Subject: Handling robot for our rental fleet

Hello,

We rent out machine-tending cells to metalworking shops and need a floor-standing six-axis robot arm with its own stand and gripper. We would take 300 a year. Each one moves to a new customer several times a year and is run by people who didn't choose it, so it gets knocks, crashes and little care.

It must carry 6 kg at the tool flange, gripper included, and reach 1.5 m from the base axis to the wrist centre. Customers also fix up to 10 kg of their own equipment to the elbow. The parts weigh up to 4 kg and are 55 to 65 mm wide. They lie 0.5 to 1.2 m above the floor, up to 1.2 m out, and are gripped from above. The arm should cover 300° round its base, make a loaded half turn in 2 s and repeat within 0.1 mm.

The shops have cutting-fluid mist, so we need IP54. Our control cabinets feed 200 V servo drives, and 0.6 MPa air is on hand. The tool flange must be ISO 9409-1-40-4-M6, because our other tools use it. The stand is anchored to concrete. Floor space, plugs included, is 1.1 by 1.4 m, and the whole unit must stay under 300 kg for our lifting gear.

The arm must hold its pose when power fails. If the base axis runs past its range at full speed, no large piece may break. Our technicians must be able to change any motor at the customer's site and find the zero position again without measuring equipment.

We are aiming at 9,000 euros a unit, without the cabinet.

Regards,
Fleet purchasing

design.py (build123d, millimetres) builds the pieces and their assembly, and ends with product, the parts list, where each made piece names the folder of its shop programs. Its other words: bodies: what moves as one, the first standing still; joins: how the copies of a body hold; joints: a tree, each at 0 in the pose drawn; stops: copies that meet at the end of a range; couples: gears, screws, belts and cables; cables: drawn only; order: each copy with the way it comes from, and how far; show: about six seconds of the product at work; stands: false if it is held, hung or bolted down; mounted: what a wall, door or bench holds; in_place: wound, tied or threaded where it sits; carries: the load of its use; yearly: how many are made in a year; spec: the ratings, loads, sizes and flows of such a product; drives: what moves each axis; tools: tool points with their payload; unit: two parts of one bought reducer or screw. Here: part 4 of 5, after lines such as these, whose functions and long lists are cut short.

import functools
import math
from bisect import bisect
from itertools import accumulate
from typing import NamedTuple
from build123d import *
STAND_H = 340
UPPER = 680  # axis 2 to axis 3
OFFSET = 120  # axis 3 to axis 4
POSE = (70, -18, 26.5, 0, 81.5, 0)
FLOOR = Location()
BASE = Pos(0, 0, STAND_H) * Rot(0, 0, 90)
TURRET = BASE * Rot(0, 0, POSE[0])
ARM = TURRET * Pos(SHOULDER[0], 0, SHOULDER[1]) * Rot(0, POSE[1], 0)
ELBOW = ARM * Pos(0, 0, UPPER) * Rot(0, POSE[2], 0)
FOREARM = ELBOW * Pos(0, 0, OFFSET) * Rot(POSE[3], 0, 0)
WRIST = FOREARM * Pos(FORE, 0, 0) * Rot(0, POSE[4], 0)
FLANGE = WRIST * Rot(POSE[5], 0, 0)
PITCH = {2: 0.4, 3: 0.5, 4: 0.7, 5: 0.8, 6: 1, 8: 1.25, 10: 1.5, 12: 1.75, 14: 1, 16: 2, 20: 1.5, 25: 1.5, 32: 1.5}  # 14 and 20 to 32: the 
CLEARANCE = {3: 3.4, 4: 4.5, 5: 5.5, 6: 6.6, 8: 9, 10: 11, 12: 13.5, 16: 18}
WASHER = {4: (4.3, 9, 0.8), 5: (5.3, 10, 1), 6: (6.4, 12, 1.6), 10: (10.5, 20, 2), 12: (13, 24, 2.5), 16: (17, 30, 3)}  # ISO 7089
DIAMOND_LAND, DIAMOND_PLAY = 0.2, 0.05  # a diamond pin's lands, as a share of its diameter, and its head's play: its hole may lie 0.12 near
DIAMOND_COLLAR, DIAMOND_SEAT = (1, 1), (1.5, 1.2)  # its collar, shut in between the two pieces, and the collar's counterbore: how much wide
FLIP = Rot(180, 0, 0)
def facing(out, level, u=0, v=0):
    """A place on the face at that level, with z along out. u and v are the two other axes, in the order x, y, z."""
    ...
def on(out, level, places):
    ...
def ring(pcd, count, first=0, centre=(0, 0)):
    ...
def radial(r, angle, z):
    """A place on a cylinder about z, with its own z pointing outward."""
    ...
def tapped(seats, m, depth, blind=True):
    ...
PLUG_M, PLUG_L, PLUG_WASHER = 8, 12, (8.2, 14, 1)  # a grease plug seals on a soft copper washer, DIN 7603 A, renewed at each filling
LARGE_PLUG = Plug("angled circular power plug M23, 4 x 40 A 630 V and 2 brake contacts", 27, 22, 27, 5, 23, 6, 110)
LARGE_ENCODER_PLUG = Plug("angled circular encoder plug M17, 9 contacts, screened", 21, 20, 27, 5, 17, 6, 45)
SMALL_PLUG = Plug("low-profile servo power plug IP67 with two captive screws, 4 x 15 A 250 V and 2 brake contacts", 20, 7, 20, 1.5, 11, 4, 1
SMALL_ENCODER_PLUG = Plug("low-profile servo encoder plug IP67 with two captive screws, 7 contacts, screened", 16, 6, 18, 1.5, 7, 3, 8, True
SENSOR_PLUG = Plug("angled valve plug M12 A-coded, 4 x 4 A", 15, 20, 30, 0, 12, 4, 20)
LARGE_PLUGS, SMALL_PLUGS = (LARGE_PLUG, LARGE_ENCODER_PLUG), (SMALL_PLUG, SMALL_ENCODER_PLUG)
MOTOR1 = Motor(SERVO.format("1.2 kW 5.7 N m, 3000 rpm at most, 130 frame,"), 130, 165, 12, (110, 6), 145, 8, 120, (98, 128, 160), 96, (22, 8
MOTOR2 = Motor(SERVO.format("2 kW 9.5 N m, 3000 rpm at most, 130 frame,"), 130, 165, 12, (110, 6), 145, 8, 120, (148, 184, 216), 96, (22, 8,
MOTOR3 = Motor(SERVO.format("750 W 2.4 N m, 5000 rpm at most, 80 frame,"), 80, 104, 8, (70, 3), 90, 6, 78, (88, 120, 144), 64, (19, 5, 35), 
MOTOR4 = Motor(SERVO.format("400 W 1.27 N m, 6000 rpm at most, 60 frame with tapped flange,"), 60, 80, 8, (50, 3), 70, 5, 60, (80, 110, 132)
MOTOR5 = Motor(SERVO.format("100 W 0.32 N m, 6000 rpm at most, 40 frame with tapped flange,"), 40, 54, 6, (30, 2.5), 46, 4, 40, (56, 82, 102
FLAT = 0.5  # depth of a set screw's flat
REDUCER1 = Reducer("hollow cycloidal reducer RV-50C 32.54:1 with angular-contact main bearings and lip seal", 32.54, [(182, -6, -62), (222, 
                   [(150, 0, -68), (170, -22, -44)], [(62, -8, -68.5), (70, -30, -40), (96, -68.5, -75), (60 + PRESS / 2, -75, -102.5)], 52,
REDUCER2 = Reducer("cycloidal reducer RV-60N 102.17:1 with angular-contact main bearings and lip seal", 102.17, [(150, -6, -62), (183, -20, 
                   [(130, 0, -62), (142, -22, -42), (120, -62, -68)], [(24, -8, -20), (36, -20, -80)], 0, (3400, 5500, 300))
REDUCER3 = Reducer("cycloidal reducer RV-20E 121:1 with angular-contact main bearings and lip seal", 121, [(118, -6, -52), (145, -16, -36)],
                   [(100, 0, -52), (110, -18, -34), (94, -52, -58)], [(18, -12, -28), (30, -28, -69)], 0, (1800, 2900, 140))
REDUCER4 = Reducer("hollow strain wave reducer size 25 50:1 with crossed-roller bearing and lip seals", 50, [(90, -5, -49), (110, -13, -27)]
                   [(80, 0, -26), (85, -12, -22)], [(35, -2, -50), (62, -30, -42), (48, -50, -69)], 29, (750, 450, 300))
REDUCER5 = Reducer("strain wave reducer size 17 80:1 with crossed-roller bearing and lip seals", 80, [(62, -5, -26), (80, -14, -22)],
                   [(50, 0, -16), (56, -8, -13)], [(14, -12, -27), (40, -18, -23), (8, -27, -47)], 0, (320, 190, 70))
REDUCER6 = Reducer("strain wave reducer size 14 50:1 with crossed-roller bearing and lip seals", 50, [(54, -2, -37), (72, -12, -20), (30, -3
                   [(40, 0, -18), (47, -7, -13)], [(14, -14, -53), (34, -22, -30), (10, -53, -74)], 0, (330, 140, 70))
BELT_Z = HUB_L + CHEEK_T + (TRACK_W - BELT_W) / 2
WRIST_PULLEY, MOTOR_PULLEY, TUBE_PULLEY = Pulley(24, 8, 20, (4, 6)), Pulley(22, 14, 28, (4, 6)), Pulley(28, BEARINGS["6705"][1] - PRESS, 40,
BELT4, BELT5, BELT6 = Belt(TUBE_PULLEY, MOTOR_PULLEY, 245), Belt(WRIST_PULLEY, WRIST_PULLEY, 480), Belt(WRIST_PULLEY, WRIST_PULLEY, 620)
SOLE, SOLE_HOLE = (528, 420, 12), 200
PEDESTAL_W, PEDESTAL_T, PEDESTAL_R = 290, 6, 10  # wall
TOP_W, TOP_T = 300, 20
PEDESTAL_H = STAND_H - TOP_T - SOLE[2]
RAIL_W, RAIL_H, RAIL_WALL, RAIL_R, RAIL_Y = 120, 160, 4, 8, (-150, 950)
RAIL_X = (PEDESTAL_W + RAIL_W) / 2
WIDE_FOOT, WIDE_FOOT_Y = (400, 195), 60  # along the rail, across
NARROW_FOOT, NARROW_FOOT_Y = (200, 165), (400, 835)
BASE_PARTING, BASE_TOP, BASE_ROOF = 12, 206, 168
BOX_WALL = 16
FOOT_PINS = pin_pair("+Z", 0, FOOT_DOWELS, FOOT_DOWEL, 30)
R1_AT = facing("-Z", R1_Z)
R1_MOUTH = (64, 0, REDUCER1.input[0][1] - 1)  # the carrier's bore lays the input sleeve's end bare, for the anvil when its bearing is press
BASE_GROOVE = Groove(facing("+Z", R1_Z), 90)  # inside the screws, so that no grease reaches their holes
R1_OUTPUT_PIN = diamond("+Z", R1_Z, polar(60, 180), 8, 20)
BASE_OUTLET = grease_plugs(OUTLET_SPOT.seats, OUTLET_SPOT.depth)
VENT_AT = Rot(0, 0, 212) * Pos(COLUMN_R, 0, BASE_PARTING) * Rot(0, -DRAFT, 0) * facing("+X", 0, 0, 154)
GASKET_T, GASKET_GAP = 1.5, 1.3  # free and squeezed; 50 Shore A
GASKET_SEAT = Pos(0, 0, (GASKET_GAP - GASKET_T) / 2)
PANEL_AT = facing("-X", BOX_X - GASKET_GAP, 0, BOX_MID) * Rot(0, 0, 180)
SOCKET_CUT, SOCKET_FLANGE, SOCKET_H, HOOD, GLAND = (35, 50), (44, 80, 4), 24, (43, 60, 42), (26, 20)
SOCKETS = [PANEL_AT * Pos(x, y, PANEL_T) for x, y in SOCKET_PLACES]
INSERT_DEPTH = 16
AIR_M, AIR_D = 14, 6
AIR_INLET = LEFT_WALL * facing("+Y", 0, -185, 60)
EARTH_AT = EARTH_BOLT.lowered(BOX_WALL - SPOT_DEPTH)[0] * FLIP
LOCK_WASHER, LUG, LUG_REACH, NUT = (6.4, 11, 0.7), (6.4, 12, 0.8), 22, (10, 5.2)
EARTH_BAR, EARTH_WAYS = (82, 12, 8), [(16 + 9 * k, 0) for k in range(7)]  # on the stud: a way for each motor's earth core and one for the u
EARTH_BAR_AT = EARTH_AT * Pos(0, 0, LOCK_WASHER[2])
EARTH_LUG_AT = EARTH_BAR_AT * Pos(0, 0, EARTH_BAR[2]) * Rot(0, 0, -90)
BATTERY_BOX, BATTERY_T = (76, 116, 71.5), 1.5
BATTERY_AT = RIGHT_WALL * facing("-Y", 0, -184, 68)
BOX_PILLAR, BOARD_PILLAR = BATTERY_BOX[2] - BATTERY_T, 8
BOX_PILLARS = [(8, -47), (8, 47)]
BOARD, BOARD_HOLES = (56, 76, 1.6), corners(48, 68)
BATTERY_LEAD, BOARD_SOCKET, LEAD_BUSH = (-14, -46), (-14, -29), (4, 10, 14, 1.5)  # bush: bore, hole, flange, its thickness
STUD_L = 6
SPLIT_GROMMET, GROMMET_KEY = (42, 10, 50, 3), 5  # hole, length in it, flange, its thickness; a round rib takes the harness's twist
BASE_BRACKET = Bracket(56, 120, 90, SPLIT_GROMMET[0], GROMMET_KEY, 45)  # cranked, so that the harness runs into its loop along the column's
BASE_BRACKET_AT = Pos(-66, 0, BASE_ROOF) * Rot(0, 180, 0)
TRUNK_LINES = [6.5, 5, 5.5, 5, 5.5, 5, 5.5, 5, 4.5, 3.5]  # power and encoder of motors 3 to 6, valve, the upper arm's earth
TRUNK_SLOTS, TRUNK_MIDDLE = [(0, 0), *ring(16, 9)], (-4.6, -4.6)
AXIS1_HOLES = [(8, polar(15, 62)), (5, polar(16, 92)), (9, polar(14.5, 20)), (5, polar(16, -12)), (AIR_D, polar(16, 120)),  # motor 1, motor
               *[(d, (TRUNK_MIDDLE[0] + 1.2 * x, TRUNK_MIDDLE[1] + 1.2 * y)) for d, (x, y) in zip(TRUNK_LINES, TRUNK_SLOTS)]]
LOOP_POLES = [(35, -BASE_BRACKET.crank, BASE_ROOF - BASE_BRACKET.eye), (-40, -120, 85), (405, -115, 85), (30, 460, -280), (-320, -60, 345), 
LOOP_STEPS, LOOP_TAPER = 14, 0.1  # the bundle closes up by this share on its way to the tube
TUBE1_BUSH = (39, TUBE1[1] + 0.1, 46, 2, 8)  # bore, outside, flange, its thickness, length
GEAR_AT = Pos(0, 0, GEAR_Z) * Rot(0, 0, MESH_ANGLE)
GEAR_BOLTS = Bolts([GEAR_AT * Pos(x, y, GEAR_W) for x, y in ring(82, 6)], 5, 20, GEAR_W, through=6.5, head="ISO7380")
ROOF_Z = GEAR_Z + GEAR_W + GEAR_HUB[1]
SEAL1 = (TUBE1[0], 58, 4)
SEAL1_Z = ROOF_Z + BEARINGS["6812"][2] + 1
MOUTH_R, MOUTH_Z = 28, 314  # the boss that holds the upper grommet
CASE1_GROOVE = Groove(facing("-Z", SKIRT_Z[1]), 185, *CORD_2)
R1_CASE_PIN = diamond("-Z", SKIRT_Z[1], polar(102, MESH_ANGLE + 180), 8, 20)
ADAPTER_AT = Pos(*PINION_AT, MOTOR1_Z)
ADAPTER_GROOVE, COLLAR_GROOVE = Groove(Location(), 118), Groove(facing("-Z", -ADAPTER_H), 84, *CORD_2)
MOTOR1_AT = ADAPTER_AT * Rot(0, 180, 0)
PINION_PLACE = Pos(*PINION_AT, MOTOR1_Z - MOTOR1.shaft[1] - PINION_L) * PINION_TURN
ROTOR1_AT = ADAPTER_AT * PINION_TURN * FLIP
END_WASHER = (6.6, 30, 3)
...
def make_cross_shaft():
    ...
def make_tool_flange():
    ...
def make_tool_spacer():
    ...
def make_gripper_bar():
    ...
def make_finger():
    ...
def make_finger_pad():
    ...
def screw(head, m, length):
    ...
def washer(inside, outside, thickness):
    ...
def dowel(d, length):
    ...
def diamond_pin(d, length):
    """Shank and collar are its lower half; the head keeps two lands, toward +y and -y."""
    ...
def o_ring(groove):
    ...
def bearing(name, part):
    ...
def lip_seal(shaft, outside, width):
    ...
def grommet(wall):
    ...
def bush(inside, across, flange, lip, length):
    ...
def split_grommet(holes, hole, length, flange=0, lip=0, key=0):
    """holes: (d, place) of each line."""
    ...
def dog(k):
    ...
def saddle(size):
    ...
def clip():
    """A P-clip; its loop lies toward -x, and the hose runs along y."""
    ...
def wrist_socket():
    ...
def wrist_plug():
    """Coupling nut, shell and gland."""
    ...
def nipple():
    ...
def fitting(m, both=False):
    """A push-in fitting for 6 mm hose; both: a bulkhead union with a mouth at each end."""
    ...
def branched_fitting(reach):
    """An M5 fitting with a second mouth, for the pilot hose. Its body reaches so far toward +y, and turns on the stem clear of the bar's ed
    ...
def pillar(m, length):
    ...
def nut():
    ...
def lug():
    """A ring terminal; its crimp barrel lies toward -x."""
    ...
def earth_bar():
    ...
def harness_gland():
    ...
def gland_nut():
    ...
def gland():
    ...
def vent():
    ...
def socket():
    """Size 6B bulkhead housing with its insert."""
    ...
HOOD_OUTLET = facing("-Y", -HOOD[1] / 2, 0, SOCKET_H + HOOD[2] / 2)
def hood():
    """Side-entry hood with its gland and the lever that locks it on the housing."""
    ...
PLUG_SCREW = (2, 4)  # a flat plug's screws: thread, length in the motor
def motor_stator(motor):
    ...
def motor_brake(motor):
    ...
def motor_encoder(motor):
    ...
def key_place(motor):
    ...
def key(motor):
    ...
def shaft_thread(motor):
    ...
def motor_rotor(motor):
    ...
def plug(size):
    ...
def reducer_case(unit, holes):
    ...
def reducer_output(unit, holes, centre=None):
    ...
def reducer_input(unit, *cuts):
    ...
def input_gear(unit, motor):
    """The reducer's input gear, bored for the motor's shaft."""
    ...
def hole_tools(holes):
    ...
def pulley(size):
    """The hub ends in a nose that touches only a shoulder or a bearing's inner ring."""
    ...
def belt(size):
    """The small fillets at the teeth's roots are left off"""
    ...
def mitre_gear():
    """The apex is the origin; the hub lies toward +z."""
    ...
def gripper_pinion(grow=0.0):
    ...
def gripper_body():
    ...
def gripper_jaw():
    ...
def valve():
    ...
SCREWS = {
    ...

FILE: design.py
    "Cap screw": ("elbow", ELBOW, CAP_BOLTS),
    "Reducer 4 case screw": ("elbow", ELBOW, R4_CASE_BOLTS),
    "Elbow plate screw": ("elbow", ELBOW, PLATE_BOLTS),
    "Motor 4 screw": ("elbow", ELBOW, MOTOR4_BOLTS),
    "Rear cover screw": ("elbow", ELBOW, REAR_BOLTS),
    "Access cover screw": ("elbow", ELBOW, ACCESS_BOLTS),
    "Reducer 4 output screw": ("forearm", FOREARM, R4_OUTPUT_BOLTS),
    "Fork screw": ("forearm", FOREARM, FORK_BOLTS),
    "Lid screw": ("forearm", FOREARM, LID_BOLTS),
    "Fork saddle screw": ("forearm", FOREARM, FORK_SADDLE_BOLTS),
    "Reducer 5 case screw": ("forearm", FOREARM, R5_CASE_BOLTS),
    "Retainer screw": ("forearm", FOREARM, RETAINER_BOLTS),
    "Wrist plate screw": ("forearm", FOREARM, MOTOR_PLATE_BOLTS[0]._replace(seats=MOTOR_PLATE_BOLTS[0].seats + MOTOR_PLATE_BOLTS[1].seats)),
    "Wrist motor screw": ("forearm", FOREARM, MOTOR5_BOLTS[0]._replace(seats=MOTOR5_BOLTS[0].seats + MOTOR5_BOLTS[1].seats)),
    "Side cover screw": ("forearm", FOREARM, COVER_BOLTS[0]._replace(seats=COVER_BOLTS[0].seats + COVER_BOLTS[1].seats)),
    "Reducer 5 output screw": ("wrist", WRIST, R5_OUTPUT_BOLTS),
    "Trunnion screw": ("wrist", WRIST, TRUNNION_BOLTS),
    "Reducer 6 case screw": ("wrist", WRIST, R6_CASE_BOLTS),
    "Flange screw": ("flange", FLANGE, FLANGE_BOLTS),
    "Bar screw": ("flange", FLANGE, BAR_BOLTS),
    "Gripper screw": ("flange", FLANGE, GRIPPER_BOLTS),
    "Valve screw": ("flange", FLANGE, VALVE_BOLTS),
    "Bar saddle screw": ("flange", FLANGE, BAR_SADDLE_BOLT),
}
# name: (body, frame, pins, the piece that they are pressed into)
PINS = {
    "Foot dowel": ("base", BASE, FOOT_PINS[0], "Top plate"),
    "Foot diamond pin": ("base", BASE, FOOT_PINS[1], "Top plate"),
    "Reducer 1 output dowel": ("base", BASE, R1_OUTPUT_PIN, "Base"),
    "Reducer 1 case dowel": ("turret", TURRET, R1_CASE_PIN, "Turret"),
    "Reducer 2 case dowel": ("turret", TURRET, R2_CASE_PIN, "Turret"),
    "Pointer dowel": ("turret", TURRET, POINTER_PAIR[0], "Turret"),
    "Pointer diamond pin": ("turret", TURRET, POINTER_PAIR[1], "Turret"),
    "Reducer 2 output dowel": ("upper arm", ARM, R2_OUTPUT_PIN, "Upper arm"),
    "Reducer 3 output dowel": ("upper arm", ARM, R3_OUTPUT_PIN, "Upper arm"),
    "Reducer 3 case dowel": ("elbow", ELBOW, R3_CASE_PIN, "Elbow housing"),
    "Reducer 4 case dowel": ("elbow", ELBOW, R4_CASE_PIN, "Elbow housing"),
    "Plate dowel": ("elbow", ELBOW, PLATE_PINS[0], "Elbow housing"),
    "Plate diamond pin": ("elbow", ELBOW, PLATE_PINS[1], "Elbow housing"),
    "Reducer 4 output dowel": ("forearm", FOREARM, R4_OUTPUT_PIN, "Neck"),
    "Neck dowel": ("forearm", FOREARM, NECK_PIN, "Neck"),
    "Reducer 5 case dowel": ("forearm", FOREARM, R5_CASE_PIN, "Fork"),
    "Reducer 5 output dowel": ("wrist", WRIST, R5_OUTPUT_PIN, "Wrist housing"),
    "Reducer 6 case dowel": ("wrist", WRIST, R6_CASE_PIN, "Wrist housing"),
    "Reducer 6 output dowel": ("flange", FLANGE, R6_OUTPUT_PIN, "Tool flange"),
}
FINGER_SEATS = [FLANGE * jaw * seat for jaw in JAWS for seat in FINGER_BOLTS.seats]
R1_OUTPUT_AT, R2_OUTPUT_AT, R3_OUTPUT_AT, R4_OUTPUT_AT, R5_OUTPUT_AT = R1_AT, facing("-Y", CARRIER_Y), facing("-Y", CARRIER_Y, *HUBS[1]), facing("+X", R4_X), facing("-Y", R5_Y)
OUTPUT_HOLES = [(SCREWS[name][2].within(at).thread, PINS[f"Reducer {k + 1} output dowel"][2].within(at).sliding())
                for k, (name, at) in enumerate(zip([*[f"Reducer {axis} output screw" for axis in range(1, 6)], "Flange screw"], (R1_OUTPUT_AT, R2_OUTPUT_AT, R3_OUTPUT_AT, R4_OUTPUT_AT, R5_OUTPUT_AT, R6_AT)))]
CASE_HOLES = [(bolts.clearance, PINS[f"Reducer {k + 1} case dowel"][2].within(at).sliding(bolts.grip + bolts.sunk))
              for k, at in enumerate((R1_AT, R2_AT, R3_AT, R4_AT, R5_AT, R6_AT)) for bolts in [SCREWS[f"Reducer {k + 1} case screw"][2].within(at)]]
SLEEVE_THREAD = GEAR_BOLTS.within(R1_AT).thread
INPUT4_THREAD = tapped([radial(REDUCER4.input[-1][0] / 2, 0, INPUT4_SCREW[2])], INPUT4_SCREW[0], 8, False)
INPUT4_SEAT = ELBOW * INPUT4_AT * radial(INPUT4_BORE / 2 - FLAT + INPUT4_SCREW[1], 0, INPUT4_SCREW[2])

MOTORS = [(MOTOR1, TURRET * MOTOR1_AT), (MOTOR2, TURRET * MOTOR2_AT), (MOTOR3, ELBOW * MOTOR3_AT), (MOTOR4, ELBOW * MOTOR4_AT), *[(MOTOR5, FOREARM * at) for at in WRIST_MOTORS]]
ROTORS = [TURRET * ROTOR1_AT, TURRET * MOTOR2_AT, ELBOW * MOTOR3_AT, ELBOW * ROTOR4_AT, *[FOREARM * at for at in WRIST_MOTORS]]
MOTOR_PLUGS = [[at * seat for seat in motor.sockets()] for motor, at in MOTORS]
VALVE_PLUG = FLANGE * VALVE_SOCKET * Rot(0, 0, -90)
WRIST_PULLEYS = [FOREARM * at * Pos(0, 0, PULLEY_Z) for at in (WRIST_MOTORS[0], SIDES[0], WRIST_MOTORS[1], SIDES[1])]

MOTOR_PULLEY_AT, TUBE_PULLEY_AT = ROTORS[3] * Pos(0, 0, PLATE_T), ELBOW * BELT4_AT * Rot(0, 0, -TUBE_TURN)
PULLEY_SCREWS = [*[at * WRIST_PULLEY.screw_seat for at in WRIST_PULLEYS], MOTOR_PULLEY_AT * MOTOR_PULLEY.screw_seat]
NIPPLES = [*[TURRET * at for at in TURRET_NIPPLES], *[ELBOW * at for at in ELBOW_NIPPLES]]
PLUG_WASHERS = [frame * seat for frame, plugs in ((BASE, BASE_OUTLET), (TURRET, LOBE_PLUG), (ARM, HUB_OUTLETS)) for seat in plugs.lowered(plugs.grip)]
BRACKET_EYE_AT, BASE_EYE_AT = TURRET * BRACKET_AT * facing("-X", 0, 0, TURRET_BRACKET.eye), BASE * BASE_BRACKET_AT * facing("-X", 0, -BASE_BRACKET.crank, BASE_BRACKET.eye) * Rot(0, 0, -90)
GROMMETS = [BRACKET_EYE_AT, *[ARM * at * Pos(0, 0, HUB_COVER_T) for at in HUB_COVERS]]
AXIS1_GROMMETS = [BASE_EYE_AT, TURRET * Pos(0, 0, MOUTH_Z)]
NECK_GROMMET_AT = FOREARM * facing("+X", NECK_GROMMET_X)
EARTH_WASHERS, EARTH_LUGS = [BASE * EARTH_AT, ARM * ARM_EARTH_AT], [BASE * EARTH_LUG_AT, ARM * ARM_EARTH_AT * Pos(0, 0, LOCK_WASHER[2])]
LINE_SADDLES = [*[FOREARM * at for at in FORK_SADDLES], FLANGE * BAR_SADDLE]
BEARING_6812 = [TURRET * Pos(0, 0, ROOF_Z), WRIST * TRUNNION_AT * Pos(0, 0, TRUNNION_L - JOURNAL_W)]
BEARING_6807, BEARING_6705 = (ELBOW * facing("+X", x, 0, OFFSET) for x in (TUBE_BEARING_X, PULLEY_END))
BEARING_6900 = [WRIST * CROSS_AT * Pos(0, 0, z) for z in CROSS_BEARINGS]
SHIMS = [*[WRIST * at * Pos(0, 0, MITRE_BACK) for at in MITRES], WRIST * CROSS_AT * Pos(0, 0, FORK_Y)]


def screws(name):
    _, frame, bolts = SCREWS[name]
    return [frame * seat * screw(bolts.head, bolts.m, bolts.length) for seat in bolts.seats]


def washers(name):
    _, frame, bolts = SCREWS[name]
    part = washer(*WASHER[bolts.m])
    return [frame * seat * part for seat in bolts.lowered(WASHER[bolts.m][2])]


def dowels(name):
    _, frame, pins, _ = PINS[name]
    shape = dowel if pins.relief is None else diamond_pin
    return [frame * seat * Pos(0, 0, -pins.length / 2) * Rot(0, 0, pins.relief or 0) * shape(pins.d, pins.length) for seat in pins.seats]


def at_each(places, part):
    return [place * part for place in places]


if __name__ == "__main__":
    assembly = Compound(children=[
        FLOOR * make_sole_plate(),  # Sole plate-1
        *at_each([Rot(0, 0, turn) * facing("+Y", -PEDESTAL_W / 2, 0, SOLE[2] + PEDESTAL_H / 2) for turn in (0, 180)], make_pedestal_half()),  # Pedestal half
        Pos(0, 0, STAND_H - TOP_T) * Rot(0, 0, 90) * make_top_plate(),  # Top plate-1
        *at_each(on("+Y", sum(RAIL_Y) / 2, [(side * RAIL_X, SOLE[2] + RAIL_H / 2) for side in (1, -1)]), make_rail()),  # Rail
        facing("+X", 0, RAIL_Y[1] - RAIL_W, SOLE[2] + RAIL_H / 2) * make_cross_tube(),  # Cross tube-1
        *at_each([foot_place(side, WIDE_FOOT_Y, WIDE_FOOT) for side in (1, -1)], make_wide_foot()),  # Wide foot
        *at_each([foot_place(side, y, NARROW_FOOT) for side in (1, -1) for y in NARROW_FOOT_Y], make_narrow_foot()),  # Narrow foot
        *dowels("Foot dowel"),  # Foot dowel
        *dowels("Foot diamond pin"),  # Foot diamond pin

        BASE * make_base(),  # Base-1
        *screws("Foot bolt"),  # Foot bolt
        *washers("Foot bolt"),  # Foot washer
        BASE * make_axis_1_cable_tube(),  # Axis 1 cable tube-1
        BASE * facing("-Z", BASE_ROOF) * bush(*TUBE1_BUSH),  # Axis 1 edge bush-1
        BASE * BASE_GROOVE.seat * o_ring(BASE_GROOVE),  # Base O-ring-1
        BASE * make_stop_block(),  # Stop block-1
        *screws("Stop block screw"),  # Stop block screw
        BASE * VENT_AT * vent(),  # Vent-1
        BASE * PANEL_AT * Pos(0, 0, -GASKET_GAP) * GASKET_SEAT * make_connector_gasket(),  # Connector gasket-1
        BASE * PANEL_AT * make_connector_plate(),  # Connector plate-1
        *screws("Connector plate screw"),  # Connector plate screw
        *at_each([BASE * at for at in SOCKETS], socket()),  # Connector housing
        *at_each([BASE * at for at in SOCKETS], hood()),  # Connector hood
        *screws("Socket screw"),  # Socket screw
        *screws("Earth screw"),  # Earth screw
        *at_each(EARTH_WASHERS, washer(*LOCK_WASHER)),  # Earth lock washer
        BASE * EARTH_BAR_AT * earth_bar(),  # Earth bar-1
        *at_each(EARTH_LUGS, lug()),  # Earth lug
        BASE * EARTH_LUG_AT * Pos(0, 0, LUG[2]) * nut(),  # Earth nut-1
        *at_each([BASE * AIR_INLET, ELBOW * AIR_ELBOW, ELBOW * AIR_PLATE], fitting(AIR_M, True)),  # Air union
        *at_each([BASE * BATTERY_AT * Pos(x, y) for x, y in BOARD_HOLES], pillar(3, BOARD_PILLAR)),  # Board pillar
        BASE * BATTERY_AT * Pos(*BATTERY_LEAD) * bush(LEAD_BUSH[0], LEAD_BUSH[1] + 0.4, *LEAD_BUSH[2:], BOX_WALL),  # Lead bush-1
        BASE * BATTERY_AT * Pos(0, 0, BOARD_PILLAR) * make_battery_board(),  # Battery board-1
        *screws("Board screw"),  # Board screw
        *at_each([BASE * BATTERY_AT * Pos(x, y) for x, y in BOX_PILLARS], pillar(4, BOX_PILLAR)),  # Box pillar
        BASE * BATTERY_AT * Pos(0, 0, BATTERY_BOX[2]) * FLIP * make_battery_box(),  # Battery box-1
        *screws("Battery box screw"),  # Battery box screw

        BASE * R1_OUTPUT_AT * reducer_output(REDUCER1, OUTPUT_HOLES[0], R1_MOUTH),  # Reducer 1 output-1
        TURRET * R1_AT * reducer_case(REDUCER1, CASE_HOLES[0]),  # Reducer 1 case-1
        TURRET * R1_AT * reducer_input(REDUCER1, *hole_tools(SLEEVE_THREAD)),  # Reducer 1 input-1
        *screws("Reducer 1 output screw"),  # Reducer 1 output screw
        *washers("Reducer 1 output screw"),  # Reducer 1 output washer
        *dowels("Reducer 1 output dowel"),  # Reducer 1 output dowel
        *dowels("Reducer 1 case dowel"),  # Reducer 1 case dowel
        *screws("Base grease plug"),  # Base grease plug
        *screws("Turret plug"),  # Turret plug
        *at_each(PLUG_WASHERS, washer(*PLUG_WASHER)),  # Plug washer
        *screws("Reducer 1 case screw"),  # Reducer 1 case screw
        TURRET * make_turret(),  # Turret-1
        TURRET * CASE1_GROOVE.seat * o_ring(CASE1_GROOVE),  # Reducer 1 O-ring-1
        TURRET * GEAR_AT * make_centre_gear(),  # Centre gear-1
        *screws("Centre gear screw"),  # Centre gear screw
        *at_each(BEARING_6812, bearing("6812", "inner")),  # Bearing 6812 inner ring
        *at_each(BEARING_6812, bearing("6812", "outer")),  # Bearing 6812 outer ring
        TURRET * Pos(0, 0, SEAL1_Z) * lip_seal(*SEAL1),  # Lip seal-1
        TURRET * ADAPTER_AT * make_motor_adapter(),  # Motor adapter-1
        TURRET * ADAPTER_AT * COLLAR_GROOVE.seat * o_ring(COLLAR_GROOVE),  # Adapter O-ring-1
        *screws("Adapter screw"),  # Adapter screw
        *at_each([TURRET * ADAPTER_AT * ADAPTER_GROOVE.seat, TURRET * MOTOR2_GROOVE.seat], o_ring(MOTOR2_GROOVE)),  # Motor O-ring
        MOTORS[0][1] * motor_stator(MOTOR1),  # Motor 1 stator-1
        MOTORS[0][1] * motor_brake(MOTOR1),  # Motor 1 brake-1
        MOTORS[0][1] * motor_encoder(MOTOR1),  # Motor 1 encoder-1
        ROTORS[0] * motor_rotor(MOTOR1),  # Motor 1 rotor-1
        *screws("Motor 1 screw"),  # Motor 1 screw
        *at_each([at * key_place(MOTOR1) for at in ROTORS[:2]], key(MOTOR1)),  # Long key
        TURRET * PINION_PLACE * make_pinion(),  # Pinion-1
        TURRET * PINION_PLACE * FLIP * washer(*END_WASHER),  # End washer-1
        *screws("Pinion screw"),  # Pinion screw
        TURRET * DOG1_BOLT.lowered(DOG_H)[0] * dog(0),  # Turret dog-1
        *screws("Turret dog screw"),  # Turret dog screw
        *screws("Zeroing hole screw"),  # Zeroing hole screw
        TURRET * POINTER_AT * make_zero_pointer(),  # Zero pointer-1
        *screws("Pointer screw"),  # Pointer screw
        *dowels("Pointer dowel"),  # Pointer dowel
        *dowels("Pointer diamond pin"),  # Pointer diamond pin
        TURRET * BRACKET_AT * make_harness_bracket(),  # Harness bracket-1
        BASE * BASE_BRACKET_AT * make_base_bracket(),  # Base bracket-1
        *at_each(AXIS1_GROMMETS, split_grommet(AXIS1_HOLES, *SPLIT_GROMMET, GROMMET_KEY)),  # Axis 1 grommet
        *screws("Base bracket screw"),  # Base bracket screw
        *screws("Bracket screw"),  # Bracket screw
        *at_each(GROMMETS, grommet(HUB_COVER_T)),  # Grommet
        *at_each(NIPPLES, nipple()),  # Grease nipple

        TURRET * R2_AT * reducer_case(REDUCER2, CASE_HOLES[1]),  # Reducer 2 case-1
        ARM * R2_OUTPUT_AT * reducer_output(REDUCER2, OUTPUT_HOLES[1]),  # Reducer 2 output-1
        TURRET * INPUT2_AT * input_gear(REDUCER2, MOTOR2),  # Reducer 2 input gear-1
        *screws("Input gear 2 screw"),  # Input gear 2 screw
        *screws("Reducer 2 case screw"),  # Reducer 2 case screw
        TURRET * CASE2_RING.seat * o_ring(CASE2_RING),  # Reducer 2 O-ring-1
        *screws("Reducer 2 output screw"),  # Reducer 2 output screw
        *washers("Reducer 2 output screw"),  # Reducer 2 output washer
        *dowels("Reducer 2 case dowel"),  # Reducer 2 case dowel
        *dowels("Reducer 2 output dowel"),  # Reducer 2 output dowel
        MOTORS[1][1] * motor_stator(MOTOR2),  # Motor 2 stator-1
        MOTORS[1][1] * motor_brake(MOTOR2),  # Motor 2 brake-1
        MOTORS[1][1] * motor_encoder(MOTOR2),  # Motor 2 encoder-1
        ROTORS[1] * motor_rotor(MOTOR2),  # Motor 2 rotor-1
        *screws("Motor 2 screw"),  # Motor 2 screw
        *at_each([power for power, _ in MOTOR_PLUGS[:2]], plug(LARGE_PLUG)),  # Large plug
        *at_each([encoder for _, encoder in MOTOR_PLUGS[:2]], plug(LARGE_ENCODER_PLUG)),  # Large encoder plug

        ARM * make_upper_arm(),  # Upper arm-1
        *at_each([ARM * groove.seat for groove in HUB_GROOVES], o_ring(HUB_GROOVES[0])),  # Hub O-ring
        *at_each([ARM * at for at in HUB_COVERS], make_hub_cover()),  # Hub cover
        *screws("Hub cover screw"),  # Hub cover screw
        ARM * DOG2_BOLT.lowered(DOG_H)[0] * dog(1),  # Arm dog-1
        *screws("Arm dog screw"),  # Arm dog screw
        ARM * BUFFER_AT * make_elbow_buffer(),  # Elbow buffer-1
        *screws("Buffer screw"),  # Buffer screw
        *at_each([ARM * seat for seat in BUFFER_BOLTS.lowered(BUFFER_BUSH[2])], bush(CLEARANCE[BUFFER_BOLTS.m], *BUFFER_BUSH, BUFFER_T)),  # Buffer bush
        *at_each([ARM * at for at in CLIPS], clip()),  # Hose clip
        *screws("Clip screw"),  # Clip screw
        *at_each([ARM * at for at in HUB_SADDLES], saddle(HUB_SADDLE)),  # Hub saddle
        *screws("Hub saddle screw"),  # Hub saddle screw
        *screws("Arm earth screw"),  # Arm earth screw
        *screws("Hub grease plug"),  # Hub grease plug

        ELBOW * make_elbow_housing(),  # Elbow housing-1
        ELBOW * R3_AT * reducer_case(REDUCER3, CASE_HOLES[2]),  # Reducer 3 case-1
        ARM * R3_OUTPUT_AT * reducer_output(REDUCER3, OUTPUT_HOLES[2]),  # Reducer 3 output-1
        ELBOW * INPUT3_AT * input_gear(REDUCER3, MOTOR3),  # Reducer 3 input gear-1
        *screws("Input gear 3 screw"),  # Input gear 3 screw
        *screws("Reducer 3 case screw"),  # Reducer 3 case screw
        ELBOW * CASE3_RING.seat * o_ring(CASE3_RING),  # Reducer 3 O-ring-1
        *screws("Reducer 3 output screw"),  # Reducer 3 output screw
        *washers("Reducer 3 output screw"),  # Reducer 3 output washer
        *dowels("Reducer 3 case dowel"),  # Reducer 3 case dowel
        *dowels("Reducer 3 output dowel"),  # Reducer 3 output dowel
        ELBOW * MOTOR3_RING.seat * o_ring(MOTOR3_RING),  # Motor 3 O-ring-1
        MOTORS[2][1] * motor_stator(MOTOR3),  # Motor 3 stator-1
        MOTORS[2][1] * motor_brake(MOTOR3),  # Motor 3 brake-1
        MOTORS[2][1] * motor_encoder(MOTOR3),  # Motor 3 encoder-1
        ROTORS[2] * motor_rotor(MOTOR3),  # Motor 3 rotor-1
        ROTORS[2] * key_place(MOTOR3) * key(MOTOR3),  # Short key-1
        *screws("Motor 3 screw"),  # Motor 3 screw
        *at_each([power for power, _ in MOTOR_PLUGS[2:]], plug(SMALL_PLUG)),  # Small plug
        *at_each([encoder for _, encoder in MOTOR_PLUGS[2:]], plug(SMALL_ENCODER_PLUG)),  # Small encoder plug
        ELBOW * CAP_AT * make_elbow_cap(),  # Elbow cap-1
        *screws("Cap screw"),  # Cap screw
        ELBOW * ACCESS_AT * make_access_cover(),  # Access cover-1
        *screws("Access cover screw"),  # Access cover screw
        ELBOW * HARNESS_GLAND_AT * harness_gland(),  # Harness gland-1
        ELBOW * HARNESS_GLAND_AT * Pos(0, 0, -ACCESS_COVER[2]) * FLIP * gland_nut(),  # Gland nut-1

        ELBOW * R4_AT * reducer_case(REDUCER4, CASE_HOLES[3]),  # Reducer 4 case-1
        FOREARM * R4_OUTPUT_AT * reducer_output(REDUCER4, OUTPUT_HOLES[3]),  # Reducer 4 output-1
        ELBOW * INPUT4_AT * reducer_input(REDUCER4, rounds([(INPUT4_BORE, DRIVE_TUBE_X[-1] - R4_X, -80)]), *hole_tools(INPUT4_THREAD)),  # Reducer 4 input-1
        *screws("Reducer 4 case screw"),  # Reducer 4 case screw
        *dowels("Reducer 4 case dowel"),  # Reducer 4 case dowel
        *dowels("Reducer 4 output dowel"),  # Reducer 4 output dowel
        ELBOW * DRIVE_TUBE_AT * make_drive_tube(),  # Drive tube-1
        ELBOW * facing("+X", 0, 0, OFFSET) * make_drive_tube_guard(),  # Drive tube guard-1
        INPUT4_SEAT * screw("ISO4026", *INPUT4_SCREW[:2]),  # Drive tube set screw-1
        ELBOW * make_elbow_motor_plate(),  # Elbow motor plate-1
        *dowels("Plate dowel"),  # Plate dowel
        *dowels("Plate diamond pin"),  # Plate diamond pin
        *screws("Elbow plate screw"),  # Elbow plate screw
        BEARING_6807 * bearing("6807", "inner"),  # Bearing 6807 inner ring-1
        BEARING_6807 * bearing("6807", "outer"),  # Bearing 6807 outer ring-1
        BEARING_6705 * bearing("6705", "inner"),  # Bearing 6705 inner ring-1
        BEARING_6705 * bearing("6705", "outer"),  # Bearing 6705 outer ring-1
        MOTORS[3][1] * motor_stator(MOTOR4),  # Motor 4 stator-1
        MOTORS[3][1] * motor_brake(MOTOR4),  # Motor 4 brake-1
        MOTORS[3][1] * motor_encoder(MOTOR4),  # Motor 4 encoder-1
        ROTORS[3] * motor_rotor(MOTOR4),  # Motor 4 rotor-1
        *screws("Motor 4 screw"),  # Motor 4 screw
        *washers("Motor 4 screw"),  # Motor 4 washer
        MOTOR_PULLEY_AT * pulley(MOTOR_PULLEY),  # Motor pulley-1
        TUBE_PULLEY_AT * pulley(TUBE_PULLEY),  # Tube pulley-1
        TUBE_PULLEY_AT * TUBE_PULLEY.screw_seat * screw("ISO4026", *TUBE_PULLEY.screw),  # Tube pulley set screw-1
        ELBOW * BELT4_AT * Pos(0, 0, BELT_Z) * belt(BELT4),  # Belt 4-1
        ELBOW * WRIST_SOCKET_AT * wrist_socket(),  # Wrist socket-1
        ELBOW * WRIST_PLUG_AT * wrist_plug(),  # Wrist plug-1
        ELBOW * REAR_AT * make_rear_cover(),  # Rear cover-1
        *screws("Rear cover screw"),  # Rear cover screw

        FOREARM * NECK_AT * make_neck(),  # Neck-1
        FOREARM * NECK_AT * make_axis_4_cable_tube(),  # Axis 4 cable tube-1
        FOREARM * facing("-X", TUBE4[2]) * bush(*TUBE4_BUSH),  # Axis 4 edge bush-1
        NECK_GROMMET_AT * split_grommet(NECK_GROMMET_HOLES, NECK_BORE, NECK_GROMMET_L),  # Neck grommet-1
        FOREARM * TOOL_LINES_AT * gland(),  # Tool line gland-1
        *screws("Reducer 4 output screw"),  # Reducer 4 output screw
        FOREARM * make_fork(),  # Fork-1
        *screws("Fork screw"),  # Fork screw
        *washers("Fork screw"),  # Fork washer
        *dowels("Neck dowel"),  # Neck dowel
        *at_each(LINE_SADDLES, saddle(LINE_SADDLE)),  # Line saddle
        *screws("Fork saddle screw"),  # Fork saddle screw
        *screws("Bar saddle screw"),  # Bar saddle screw
        FOREARM * LID_AT * make_fork_lid(),  # Fork lid-1
        *screws("Lid screw"),  # Lid screw
        *at_each([FOREARM * at for at in WRIST_MOTORS], make_wrist_motor_plate()),  # Wrist motor plate
        *screws("Wrist plate screw"),  # Wrist plate screw
        *washers("Wrist plate screw"),  # Wrist plate washer
        *at_each(ROTORS[4:], motor_stator(MOTOR5)),  # Wrist motor stator
        *at_each(ROTORS[4:], motor_brake(MOTOR5)),  # Wrist motor brake
        *at_each(ROTORS[4:], motor_encoder(MOTOR5)),  # Wrist motor encoder
        *at_each(ROTORS[4:], motor_rotor(MOTOR5)),  # Wrist motor rotor
        *screws("Wrist motor screw"),  # Wrist motor screw
        *at_each(WRIST_PULLEYS, pulley(WRIST_PULLEY)),  # Wrist pulley
        *at_each(PULLEY_SCREWS, screw("ISO4026", *WRIST_PULLEY.screw)),  # Pulley set screw
        WRIST_PULLEYS[0] * Pos(0, 0, BELT_Z) * belt(BELT5),  # Belt 5-1
        WRIST_PULLEYS[2] * Pos(0, 0, BELT_Z) * belt(BELT6),  # Belt 6-1
        *at_each([FOREARM * side * GASKET_SEAT for side in SIDES], make_side_gasket()),  # Side gasket
        *at_each([FOREARM * side * Pos(0, 0, GASKET_GAP) for side in SIDES], make_side_cover()),  # Side cover
        *screws("Side cover screw"),  # Side cover screw

        FOREARM * R5_AT * reducer_case(REDUCER5, CASE_HOLES[4]),  # Reducer 5 case-1
        WRIST * R5_OUTPUT_AT * reducer_output(REDUCER5, OUTPUT_HOLES[4], (10, 0, -4)),  # Reducer 5 output-1
        FOREARM * R5_AT * reducer_input(REDUCER5, flat(WRIST_PULLEY.bore, REDUCER5.input[-1][2], REDUCER5.input[-1][1] - 1)),  # Reducer 5 input-1
        *screws("Reducer 5 case screw"),  # Reducer 5 case screw
        *screws("Reducer 5 output screw"),  # Reducer 5 output screw
        *dowels("Reducer 5 case dowel"),  # Reducer 5 case dowel
        *dowels("Reducer 5 output dowel"),  # Reducer 5 output dowel
        WRIST * make_wrist_housing(),  # Wrist housing-1
        WRIST * TRUNNION_AT * make_trunnion(),  # Trunnion-1
        *screws("Trunnion screw"),  # Trunnion screw
        FOREARM * SIDES[1] * make_bearing_retainer(),  # Bearing retainer-1
        *screws("Retainer screw"),  # Retainer screw
        WRIST * CROSS_AT * make_cross_shaft(),  # Cross shaft-1
        *at_each(BEARING_6900, bearing("6900", "inner")),  # Bearing 6900 inner ring
        *at_each(BEARING_6900, bearing("6900", "outer")),  # Bearing 6900 outer ring
        *at_each([WRIST * at for at in MITRES], mitre_gear()),  # Mitre gear
        *at_each([WRIST * at * MITRE_SEAT for at in MITRES], screw("ISO4026", *MITRE_SCREW[:2])),  # Mitre set screw
        *at_each(SHIMS, washer(*SHIM)),  # Shim pack
        WRIST * R6_AT * reducer_case(REDUCER6, CASE_HOLES[5]),  # Reducer 6 case-1
        FLANGE * R6_AT * reducer_output(REDUCER6, OUTPUT_HOLES[5], (FLANGE_SPIGOT[0], 0, -3)),  # Reducer 6 output-1
        WRIST * R6_AT * INPUT6_TURN * reducer_input(REDUCER6, flat(MITRE_BORE, REDUCER6.input[-1][2], MITRE_BACK - R6_X)),  # Reducer 6 input-1
        *screws("Reducer 6 case screw"),  # Reducer 6 case screw
        *dowels("Reducer 6 case dowel"),  # Reducer 6 case dowel
        *dowels("Reducer 6 output dowel"),  # Reducer 6 output dowel
        FLANGE * NECK_AT * make_tool_flange(),  # Tool flange-1
        *screws("Flange screw"),  # Flange screw

        FLANGE * FLANGE_DOWEL_HOLE.seats[0] * Pos(0, 0, -7) * dowel(FLANGE_DOWEL, 35),  # Flange dowel-1
        FLANGE * SPACER_AT * make_tool_spacer(),  # Tool spacer-1
        FLANGE * BAR_AT * make_gripper_bar(),  # Gripper bar-1
        *screws("Bar screw"),  # Bar screw

        FLANGE * GRIPPER_AT * gripper_body(),  # Gripper body-1
        *at_each([FLANGE * at for at in JAWS], gripper_jaw()),  # Gripper jaw
        FLANGE * GRIPPER_AT * gripper_pinion(),  # Gripper pinion-1
        *screws("Gripper screw"),  # Gripper screw
        *at_each([FLANGE * at * FINGER_AT for at in JAWS], make_finger()),  # Finger
        *at_each([FLANGE * at * FINGER_PAD_AT for at in JAWS], make_finger_pad()),  # Finger pad
        *at_each(FINGER_SEATS, screw("ISO4762", FINGER_BOLTS.m, FINGER_BOLTS.length)),  # Finger screw
        FLANGE * VALVE_AT * valve(),  # Valve-1
        VALVE_PLUG * plug(SENSOR_PLUG),  # Valve plug-1
        *screws("Valve screw"),  # Valve screw
        *at_each([FLANGE * at for at in FITTINGS[2:]], fitting(5)),  # Air fitting
        FLANGE * FITTINGS[1] * branched_fitting(30),  # Non-return valve-1
        FLANGE * FITTINGS[0] * branched_fitting(18),  # Air branch-1
    ])


# ================================================================ harness


def via(body, frame, point, way):
    """A point of a cable, given in a frame: its body, and place and direction in the room."""
    return (body, (frame * Pos(*point)).position, ((frame * Pos(*way)).position - frame.position).normalized())


def strand(spine, offset, across=None):
    """One cable of a bundle: beside the spine by offset, which follows its bends without twisting. across: the offset's x at the start."""
    plane = Plane(origin=spine[0][1], x_dir=across, z_dir=spine[0][2])
    side, last, points = plane.x_dir * offset[0] + plane.y_dir * offset[1], spine[0][2], []
    for body, point, way in spine:
        if last.cross(way).length > 1e-6:
            side = side.rotate(Axis((0, 0, 0), last.cross(way)), last.get_angle(way))
        points.append((body, point + side, way))
        last = way
    return points


def into_plug(body, at, size):
    return via(body, at, (0, size.reach, size.high), RIGHT)


def into_motor(body, axis, which):
    return into_plug(body, MOTOR_PLUGS[axis - 1][which], MOTORS[axis - 1][0].plugs[which])


def from_insert(socket_index, k, way=-1):
    return via("base", BASE * SOCKETS[socket_index], (11 * (k % 3 - 1), 15 * (k // 3 - 1), -INSERT_DEPTH), (0, 0, way))


def at_earth_bar(k, way):
    return via("base", BASE * EARTH_BAR_AT, (*EARTH_WAYS[k], EARTH_BAR[2] - 3), (0, 0, way))


@functools.cache
def loop_sections():
    """The bundle's sections along axis 1's loop, as (frame, scale). Its lines lie round each other in one long lay, which brings the thick ones to the outside of the bend."""
    _, mouth_at, across = via("base", BASE_EYE_AT, (0, 0, 4), X)
    middle = Edge.make_bezier(mouth_at, *[(BASE * Pos(*pole)).position for pole in LOOP_POLES])
    spine = [("base", middle @ (k / LOOP_STEPS), middle % (k / LOOP_STEPS)) for k in range(LOOP_STEPS + 1)]
    planes = [Plane(point, beside - point, way) for (_, point, way), (_, beside, _) in zip(spine, strand(spine, (1, 0), across))]
    lay = POSE[0] / 2 - Plane(BASE).x_dir.get_signed_angle(planes[-1].x_dir, Vector(Z)) % 360
    shares = [math.sin(math.pi / 2 * k / LOOP_STEPS) ** 2 for k in range(LOOP_STEPS + 1)]
    return [(Location(plane) * Rot(0, 0, lay * share), 1 - LOOP_TAPER * share) for plane, share in zip(planes, shares)]


def up_axis_1(k):
    """One line of AXIS1_HOLES, from the lower grommet round the loop and up the tube to the upper; it twists along all of that length."""
    x, y = AXIS1_HOLES[k][1]
    lower, upper = [via("base", BASE_EYE_AT, (x, y, z), Z) for z in (-13, 4)], [via("turret", TURRET, (x, y, MOUTH_Z + z), Z) for z in (-13, 3)]
    places = [*[(at * Pos(size * x, size * y)).position for at, size in loop_sections()], upper[0][1]]
    line = Edge.make_spline(places, [lower[-1][2], upper[0][2]], scale=False)
    return [*lower, *[("base", place, line.tangent_at(place)) for place in places[1:-1]], *upper]


def through(body, eye, half=4):
    return [via(body, eye, (0, 0, z), Z) for z in (-half, half)]


def cable(d, finish, *points):
    return {"d": d, "finish": finish, "through": [[body, [round(v, 2) for v in point], [round(v, 4) for v in way]] for body, point, way in points]}


X, Y, Z, RIGHT, DOWN = (1, 0, 0), (0, 1, 0), (0, 0, 1), (0, -1, 0), (0, 0, -1)
TRUNK = [
    via("turret", TURRET, (*TRUNK_MIDDLE, MOUTH_Z + 3), Z), via("turret", TURRET, (-27, -27, 345), (-1, -1, 0)), *through("turret", BRACKET_EYE_AT, 6), via("turret", TURRET, (-160, -135, 316), (-1, -0.6, -0.1)),
    via("turret", TURRET, (-205, -190, 332), (0, -1, 0.45)), via("turret", TURRET, (-140, -250, 364), (1, -0.1, 0.25)), via("turret", TURRET, (65, -260, 408), (1, 0, 0.1)),
    *through("upper arm", GROMMETS[1] * Pos(0, 0, -1) * FLIP, 3)]
TRUNK_TO_ELBOW = [
    *through("upper arm", HUB_SADDLE.eye(ARM * HUB_SADDLES[0])), via("upper arm", ARM, (0, -144, UPPER / 2), Z), *through("upper arm", HUB_SADDLE.eye(ARM * HUB_SADDLES[1]) * FLIP),
    *through("upper arm", GROMMETS[2] * Pos(0, 0, -1), 3), via("elbow", ELBOW, (45, -265, 75), (1, 0, 1.7)), via("elbow", ELBOW * HARNESS_GLAND_AT, (0, 0, 100), DOWN),
    *[via("elbow", ELBOW * HARNESS_GLAND_AT, (0, 0, z), DOWN) for z in (HARNESS_GLAND[2], -HARNESS_GLAND[3])]]
SOCKET_RUN = [via("elbow", ELBOW * WRIST_PLUG_AT, (0, 0, WRIST_PLUG[2]), DOWN)]
WRIST_RUN = [*[via("elbow", ELBOW * WRIST_SOCKET_AT, (0, 0, z), Z) for z in (WRIST_SOCKET[2], 20)], via("elbow", ELBOW, (TUBE4[2] - 26, -10, 145), (0, 20, -50)),
             via("elbow", ELBOW, (TUBE4[2] - 3, 0, OFFSET), X), via("forearm", FOREARM, (NECK_FLOOR + 1, 0, 0), X)]
WRIST_SLOTS = ring(12, 6, 60)
# Between the fork's front saddle and the bar's the tool lines hang free in a loop of 670 mm, beside the right cover; the wrist's range draws out some 550 of it
TOOL_RUN = [*[via("forearm", FOREARM * TOOL_LINES_AT, (0, 0, z), Z) for z in (-6, TOOL_GLAND[1])], via("forearm", FOREARM, (335, -31, -78), X),
            *[point for at in LINE_SADDLES[:2] for point in through("forearm", LINE_SADDLE.eye(at))],
            via("forearm", FOREARM, (620, -75, -80), (0, -1, 0.1)), via("forearm", FOREARM, (575, -118, -58), (-1, -0.2, 0.5)), via("forearm", FOREARM, (530, -122, 0), Z), via("forearm", FOREARM, (590, -122, 48), X),
            via("forearm", FOREARM, (730, -120, 35), (1, 0, -0.45)), via("wrist", WRIST, (65, -95, 80), (1, 0.4, 0)), *through("flange", LINE_SADDLE.eye(LINE_SADDLES[2])),
            via("flange", FLANGE, (112, -5, -55), (0.1, 1, -0.2)), via("flange", FLANGE, (108, 130, -78), Y)]
POWER, SIGNAL, AIR, EARTH = "#9a9da0 plastic", "#b8bbbd plastic", "#3f63c8 plastic", "#7fae2c plastic"


def trunk(slot, spine=(*TRUNK, *TRUNK_TO_ELBOW)):
    """A line of TRUNK_LINES from the lower grommet on."""
    return [*up_axis_1(5 + slot), *strand(spine, TRUNK_SLOTS[slot], via("", TURRET, (0, 0, 0), X)[2])[1:]]


def motor_lead(axis, which):
    """The start of a motor's power lead (0) or encoder lead (1), as far as the turret's deck or the elbow's gland."""
    k = 2 * (axis - 1) + which
    return [from_insert(1 - which, axis - 1), *(up_axis_1(k) if axis < 3 else trunk(k - 4))]


def wrist_lead(axis, which):
    """From the wrist socket through the cable tube and the neck's grommet, over or under the wrist motors, to a motor's plug."""
    k, up = 2 * (axis - 5) + which, 1 if axis == 5 else -1
    x, y, _ = (FOREARM.inverse() * MOTOR_PLUGS[axis - 1][which] * Pos(0, 0, SMALL_PLUGS[which].high)).position
    grommet = [via("forearm", NECK_GROMMET_AT, (*NECK_GROMMET_HOLES[k][1], z), Z) for z in (-NECK_GROMMET_L - 2, 14)]
    over = [via("forearm", FOREARM, (440, y, 42), X)] if axis == 5 else []
    return [*strand(WRIST_RUN, WRIST_SLOTS[k]), *grommet, *over, via("forearm", FOREARM, (x - 22, y, 42 * up), X), into_motor("forearm", axis, which)]


def over_wrist_plug(x):
    return via("elbow", ELBOW, (x, -14, 200), Y)


# Rails, all from the cabinet, which is left out and holds their breakers and fuses. Its two-channel stop circuit opens the drives' contactor and drops the brake relays.
#   Drives 1 and 2: 3 x 200 V; 7 and 11 A rated, 21 and 33 A for a moment; the power connector's six 40 A contacts.
#   Drives 3 to 6: 3 x 200 V; 4.5, 2.8, 1 and 1 A rated, three times that for a moment; its twelve 16 A contacts. One lead a motor, with earth and the brake's pair.
#   Brakes: 24 V, 0.9 A each at most; each on a pair of its own through the signal connector, with its own relay and release button in the cabinet, so that one axis can be freed without drive power.
#   Earth: from the power connector's frame to the stud and its bar in the base; from there in each motor's lead to its link, and by a lead of its own to the upper arm.
#   Encoders: 5 V, 0.15 A each, through the signal connector to the drives' serial inputs; one lead each, with the 3.6 V backup pair. Each reports its motor's thermal protector.
#   Backup: 3.6 V, 0.3 mA, from the battery board to the signal insert.
#   Gripper valve: 24 V, 0.1 A, from an output of the cabinet, through the signal connector. Air: 0.6 MPa, from the union on the base.
# The harness is held on both sides of each joint. Axis 1: the two split grommets. Axis 2: the turret's bracket and the lower hub's saddle.
# Axis 3: the upper hub's saddle and the elbow's gland. Axis 4: the wrist socket, and the neck's grommet and gland. Axes 5 and 6: the saddles on the fork and the bar.
# The leads through axis 1 are torsion-rated robot cable with PUR jackets, for 360 degrees a metre each way and moving bends of 6 diameters; the air hose is polyurethane, rated alike
# Between axis 1's grommets the lines lie loose in cable grease, without ties, so that each twists by itself and draws the length for its helix in the tube from the loop
# The flange turns through its whole range with a tool that has no lines; with this gripper's lines the program keeps it within half a turn each way.
CABLES = [
    cable(8, "black rubber", *motor_lead(1, 0), via("turret", TURRET, (-22, 14, 356), (-1, 0, 0.5)), via("turret", TURRET, (-93, 30, 396), (-0.2, 1, 0.25)), into_motor("turret", 1, 0)),
    cable(5, "black rubber", *motor_lead(1, 1), via("turret", TURRET, (-5, 26, 375), (-0.1, 0, 1)), via("turret", TURRET, (-35, 16, 430), (-0.6, 0, 1)), into_motor("turret", 1, 1)),
    cable(9, "black rubber", *motor_lead(2, 0), via("turret", TURRET, (43, 15, 346), (1, 0.3, 0)), via("turret", TURRET, (100, 50, 326), (0.6, 1, -0.1)), into_motor("turret", 2, 0)),
    cable(5, "black rubber", *motor_lead(2, 1), via("turret", TURRET, (32, 9, 335), (1, 0.7, 0)), via("turret", TURRET, (66, 28, 328), (1, 1, -0.2)), via("turret", TURRET, (82, 80, 330), Y), into_motor("turret", 2, 1)),
    cable(6.5, POWER, *motor_lead(3, 0), via("elbow", ELBOW, (92, -42, 115), DOWN), via("elbow", ELBOW, (70, 0, 62), (-0.4, 1, -0.4)), into_motor("elbow", 3, 0)),
    cable(5, SIGNAL, *motor_lead(3, 1), via("elbow", ELBOW, (104, -42, 115), DOWN), via("elbow", ELBOW, (76, 42, 45), (-0.5, 1, -0.1)), via("elbow", ELBOW, (45, 78, 40), (-1, 0.7, 0)), into_motor("elbow", 3, 1)),
    cable(5.5, POWER, *motor_lead(4, 0), via("elbow", ELBOW, (80, -48, 178), (-0.5, 0.5, 1)), over_wrist_plug(62), into_motor("elbow", 4, 0)),
    cable(5, SIGNAL, *motor_lead(4, 1), via("elbow", ELBOW, (108, -45, 175), (0.3, 0.6, 1)), over_wrist_plug(113), into_motor("elbow", 4, 1)),
    *[cable(TRUNK_LINES[4 + n], finish, *start, *strand(SOCKET_RUN, WRIST_SLOTS[n])) for n, (finish, start) in enumerate((
        (POWER, motor_lead(5, 0)), (SIGNAL, motor_lead(5, 1)), (POWER, motor_lead(6, 0)), (SIGNAL, motor_lead(6, 1)), ("black rubber", [from_insert(0, 6), *trunk(8)])))],
    *[cable(TRUNK_LINES[4 + which], finish, *wrist_lead(axis, which)) for axis in (5, 6) for which, finish in enumerate((POWER, SIGNAL))],
    cable(TRUNK_LINES[8], "black rubber", *strand(WRIST_RUN, WRIST_SLOTS[4]), *strand(TOOL_RUN, (0, 3.2)), into_plug("flange", VALVE_PLUG, SENSOR_PLUG)),
    cable(AIR_D, AIR, via("base", BASE * AIR_INLET, (0, 0, -FITTING_L), DOWN), via("base", BASE, (-150, 2, 80), (1, -1, 0.15)), *up_axis_1(4), via("turret", TURRET, (-32, 6, 337), (-1, -0.4, 0)),
          via("turret", TURRET, (-105, -45, 322), (-1, -1, -0.2)), via("turret", TURRET, (-150, -160, 304), (-0.3, -1, 0)), via("turret", TURRET, (-90, -232, 352), (1, 0, 0.35)), via("turret", TURRET, (55, -238, 404), (1, 0.1, 0.4)),
          via("upper arm", ARM, (-12, -205, 60), (0, 0.35, 1)), *[via("upper arm", ARM * at, (-CLIP[2], y, CLIP[3]), Y) for at in CLIPS for y in (-CLIP[0], CLIP[0])],
          via("upper arm", ARM, (-62, -192, UPPER), (-0.4, 0, 1)), via("elbow", ELBOW, (-82, -175, 135), (0.15, 0.2, 1)), via("elbow", ELBOW, (-15, -155, 200), (1, 0.3, 0)), via("elbow", ELBOW * AIR_ELBOW, (0, 0, FITTING_L), DOWN)),
    cable(AIR_D, "black rubber", via("elbow", ELBOW * AIR_ELBOW, (0, 0, -FITTING_L), DOWN), via("elbow", ELBOW, (28, -42, 150), (-0.8, 0.7, -0.7)), via("elbow", ELBOW * AIR_PLATE, (0, 0, -FITTING_L), Z)),
    cable(AIR_D, "black rubber", *[via("elbow", ELBOW * AIR_PLATE, (0, 0, z), Z) for z in (FITTING_L, 25)], via("elbow", ELBOW, (TUBE4[2] - 21, -17, 128), (0, 1, -1)), *strand(WRIST_RUN, WRIST_SLOTS[5])[3:], *strand(TOOL_RUN, (0, -2.5)),
          via("flange", FLANGE * FITTINGS[3], (0, 0, FITTING_L), DOWN)),
    *[cable(AIR_D, AIR, via("flange", FLANGE * FITTINGS[a], (0, 0, FITTING_L), Z), via("flange", FLANGE, (124, (GRIPPER_X + VALVE_X) / 2, -reach), RIGHT), via("flange", FLANGE * FITTINGS[b], (0, 0, FITTING_L), DOWN))
      for a, b, reach in ((2, 1, 84), (4, 0, 108))],
    cable(PILOT_D, AIR, via("flange", FLANGE * FITTINGS[0], (0, PILOT_Y, FITTING_L), Z), via("flange", FLANGE * FITTINGS[0], (14, PILOT_Y, FITTING_L + 15), X),
          via("flange", FLANGE * FITTINGS[1], (0, PILOT_Y, FITTING_L), DOWN)),  # from the opening port, to open the closing port's non-return valve
    cable(2.5, "red plastic", via("base", BASE * BATTERY_AT, (*BOARD_SOCKET, BOARD_PILLAR + BOARD[2]), Z), via("base", BASE * BATTERY_AT, (BATTERY_LEAD[0], -37.5, 26), RIGHT),
          via("base", BASE * BATTERY_AT, (*BATTERY_LEAD, 14), DOWN), via("base", BASE * BATTERY_AT, (*BATTERY_LEAD, -24), DOWN), via("base", BASE, (-180, -10, 65), (0.1, 0.4, 1)), from_insert(0, 7, 1)),
    cable(5, "black rubber", from_insert(1, 8), via("base", BASE, (-190, -36, 107), Y), from_insert(0, 8, 1)),  # the six brake pairs, from the motor leads' ends to the signal insert
    cable(3.5, EARTH, from_insert(1, 7), via("base", BASE, (-201, -30, 120), Y), via("base", BASE, (-204, 30, 116), Y), via("base", EARTH_LUGS[0], (-LUG_REACH, 0, 2.5), X)),
    *[cable(2.5, EARTH, from_insert(1, k), via("base", BASE * EARTH_BAR_AT, (EARTH_WAYS[k][0], 0, 90), DOWN), at_earth_bar(k, -1)) for k in range(6)],
    cable(TRUNK_LINES[9], EARTH, at_earth_bar(6, 1), via("base", BASE, (-128, -10, 64), (0.25, -1, 0.2)), *trunk(9, TRUNK), via("upper arm", ARM, (0, -152, -2), Y), via("upper arm", EARTH_LUGS[1], (-LUG_REACH, 0, 2.5), X)),
    *[cable(d, "#55585a rubber", via("base", BASE * at * HOOD_OUTLET, (0, 0, GLAND[1]), Z), via("base", FLOOR, (x, -290, 240), (0.25, -0.1, -1)), via("base", FLOOR, (x + 60, -420, d / 2), (0.3, -1, 0)))
      for d, at, x in zip((10, 18), SOCKETS, (14, 92))],
]

# ================================================================ product

YELLOW, IRON, CAST_AL, AL, STEEL = "#f7b71d paint", "ductile iron", "aluminium A356", "aluminium 6061-T6", "mild steel S235"
MADE = {
    **{name: (STEEL, YELLOW) for name in ("Sole plate", "Pedestal half", "Top plate", "Rail", "Cross tube", "Wide foot", "Narrow foot", "Harness bracket", "Base bracket", "Zero pointer")},
    **{name: (IRON, YELLOW) for name in ("Base", "Turret")},
    **{name: (CAST_AL, YELLOW) for name in ("Upper arm", "Elbow housing", "Rear cover", "Fork", "Side cover")},
    **{name: (AL, YELLOW) for name in ("Motor adapter", "Hub cover", "Elbow cap", "Access cover", "Elbow motor plate", "Neck", "Fork lid", "Wrist housing")},
    **{name: (AL, "aluminium") for name in ("Axis 4 cable tube", "Trunnion")},
    **{name: (AL, "#2a2b2d paint") for name in ("Tool spacer", "Gripper bar", "Finger")},
    "Battery box": ("steel DC01", YELLOW),
    **{name: (STEEL, "zinc steel") for name in ("Wrist motor plate", "Bearing retainer")},
    **{name: ("case-hardening steel 16MnCr5", "steel") for name in ("Centre gear", "Pinion")},
    **{name: ("rubber NBR", "black rubber") for name in ("Connector gasket", "Side gasket", "Finger pad")},
    "Elbow buffer": ("TPU", "black rubber"), "Drive tube guard": ("PA12", "black plastic"),
    "Stop block": ("steel C45", "blackened steel"), "Connector plate": (STEEL, "#2c2f30 paint"), "Axis 1 cable tube": ("steel C45", "blackened steel"), "Drive tube": ("steel C45", "blackened steel"),
    "Cross shaft": ("alloy steel 42CrMo4", "steel"), "Tool flange": ("alloy steel 42CrMo4", "blackened steel"), "Battery board": ("FR4", "green"),
}


def thread(seat, d, pitch, depth, male=False):
    return {"male": male, "d": d, "pitch": pitch, "from": [round(v, 3) for v in seat.position], "to": [round(v, 3) for v in (seat * Pos(0, 0, -depth)).position]}


def threads(*sets):
    return [thread(seat, holes.d, PITCH[holes.d], holes.depth) for holes in sets for seat in holes.seats]


def bought(name, finish, grams, material="steel", tapped_holes=()):
    return {"bought": name, "finish": finish, "material": material, "grams": grams, **({"threads": list(tapped_holes)} if tapped_holes else {})}


def plug_threads(size, seat=Location(), male=False):
    return [thread(seat * at, PLUG_SCREW[0], PITCH[PLUG_SCREW[0]], PLUG_SCREW[1] + (not male), male) for at in size.screws] if size.flat else [thread(seat, size.size, 1, size.depth, male)]


def motor_pieces(label, motor):
    power, signal = (plug_threads(size, seat) for size, seat in zip(motor.plugs, motor.sockets()))
    flange = [] if motor.key else threads(tapped(on("+Z", 0, motor.screws()), motor.m, motor.flange, False))
    parts = zip(("stator", "rotor", "brake", "encoder"), ("#1d1f21 paint", "steel", "#1d1f21 paint", "#151617 plastic"), motor.grams, (power + flange, threads(shaft_thread(motor)) if motor.key else (), (), signal))
    return {f"{label} {part}": bought(motor.name, finish, grams, tapped_holes=holes) for part, finish, grams, holes in parts}


def reducer_pieces(axis, unit, case_finish, input_name, input_holes=()):
    return {f"Reducer {axis} case": bought(unit.name, case_finish, unit.grams[0]), f"Reducer {axis} output": bought(unit.name, "steel", unit.grams[1], tapped_holes=threads(OUTPUT_HOLES[axis - 1][0])),
            f"Reducer {axis} {input_name}": bought(unit.name, "steel", unit.grams[2], tapped_holes=threads(*input_holes))}


def pin_piece(pins):
    if pins.relief is None:
        return {"bought": f"ISO2338 {pins.d}x{pins.length}"}
    return bought(f"diamond locating pin, hardened and ground, shank {pins.d} m6, collar {pins.d + DIAMOND_COLLAR[0]}, head {pins.d - DIAMOND_PLAY:g}, {pins.length} long", "steel", round(0.005 * pins.d ** 2 * pins.length, 1))


def pillar_piece(m, length, grams):
    return bought(f"hexagon pillar M{m} x {length:g}, male and female", "zinc steel", grams, tapped_holes=[thread(Location(), m, PITCH[m], STUD_L, True), thread(Pos(0, 0, length), m, PITCH[m], min(length - 2, 10))])


CONNECTOR = "heavy-duty connector size 6B with locking lever and side-entry hood; insert 6 x 40 A and 12 x 16 A 500 V for power, 50 x 4 A for signals and brakes"
WRIST_CONNECTOR = "keyed hybrid circular connector M23, 12 x 8 A 630 V and 14 signal contacts: bulkhead socket M25 and straight plug 27 x 70"
GRIPPER_NAME = "pneumatic parallel gripper cylinder with rack and pinion, 32 mm bore, 22 mm stroke, 160 N a finger at 0.5 MPa"
WASHERS = {"Foot washer": "Foot bolt", "Reducer 1 output washer": "Reducer 1 output screw", "Reducer 2 output washer": "Reducer 2 output screw", "Reducer 3 output washer": "Reducer 3 output screw",
           "Motor 4 washer": "Motor 4 screw", "Fork washer": "Fork screw", "Wrist plate washer": "Wrist plate screw"}
BOUGHT = {
    **{name: {"bought": f"{bolts.head} M{bolts.m}x{bolts.length}", "finish": "blackened steel"} for name, (_, _, bolts) in SCREWS.items()},
    **{name: {"bought": f"{bolts.head} M{bolts.m}x{bolts.length}", "finish": YELLOW} for name in ("Cap screw", "Rear cover screw", "Foot bolt", "Turret plug", "Base grease plug") for bolts in [SCREWS[name][2]]},
    **{name: pin_piece(pins) for name, (_, _, pins, _) in PINS.items()},
    "Finger screw": {"bought": f"ISO4762 M{FINGER_BOLTS.m}x{FINGER_BOLTS.length}"},
    **{name: {"bought": "ISO4026 M{}x{}".format(*size[:2])} for name, size in (("Pulley set screw", WRIST_PULLEY.screw), ("Tube pulley set screw", TUBE_PULLEY.screw), ("Drive tube set screw", INPUT4_SCREW), ("Mitre set screw", MITRE_SCREW))},
    **{name: {"bought": f"ISO7089 M{SCREWS[screw_name][2].m}"} for name, screw_name in WASHERS.items()},
    "Flange dowel": {"bought": f"ISO2338 {FLANGE_DOWEL}x35"},
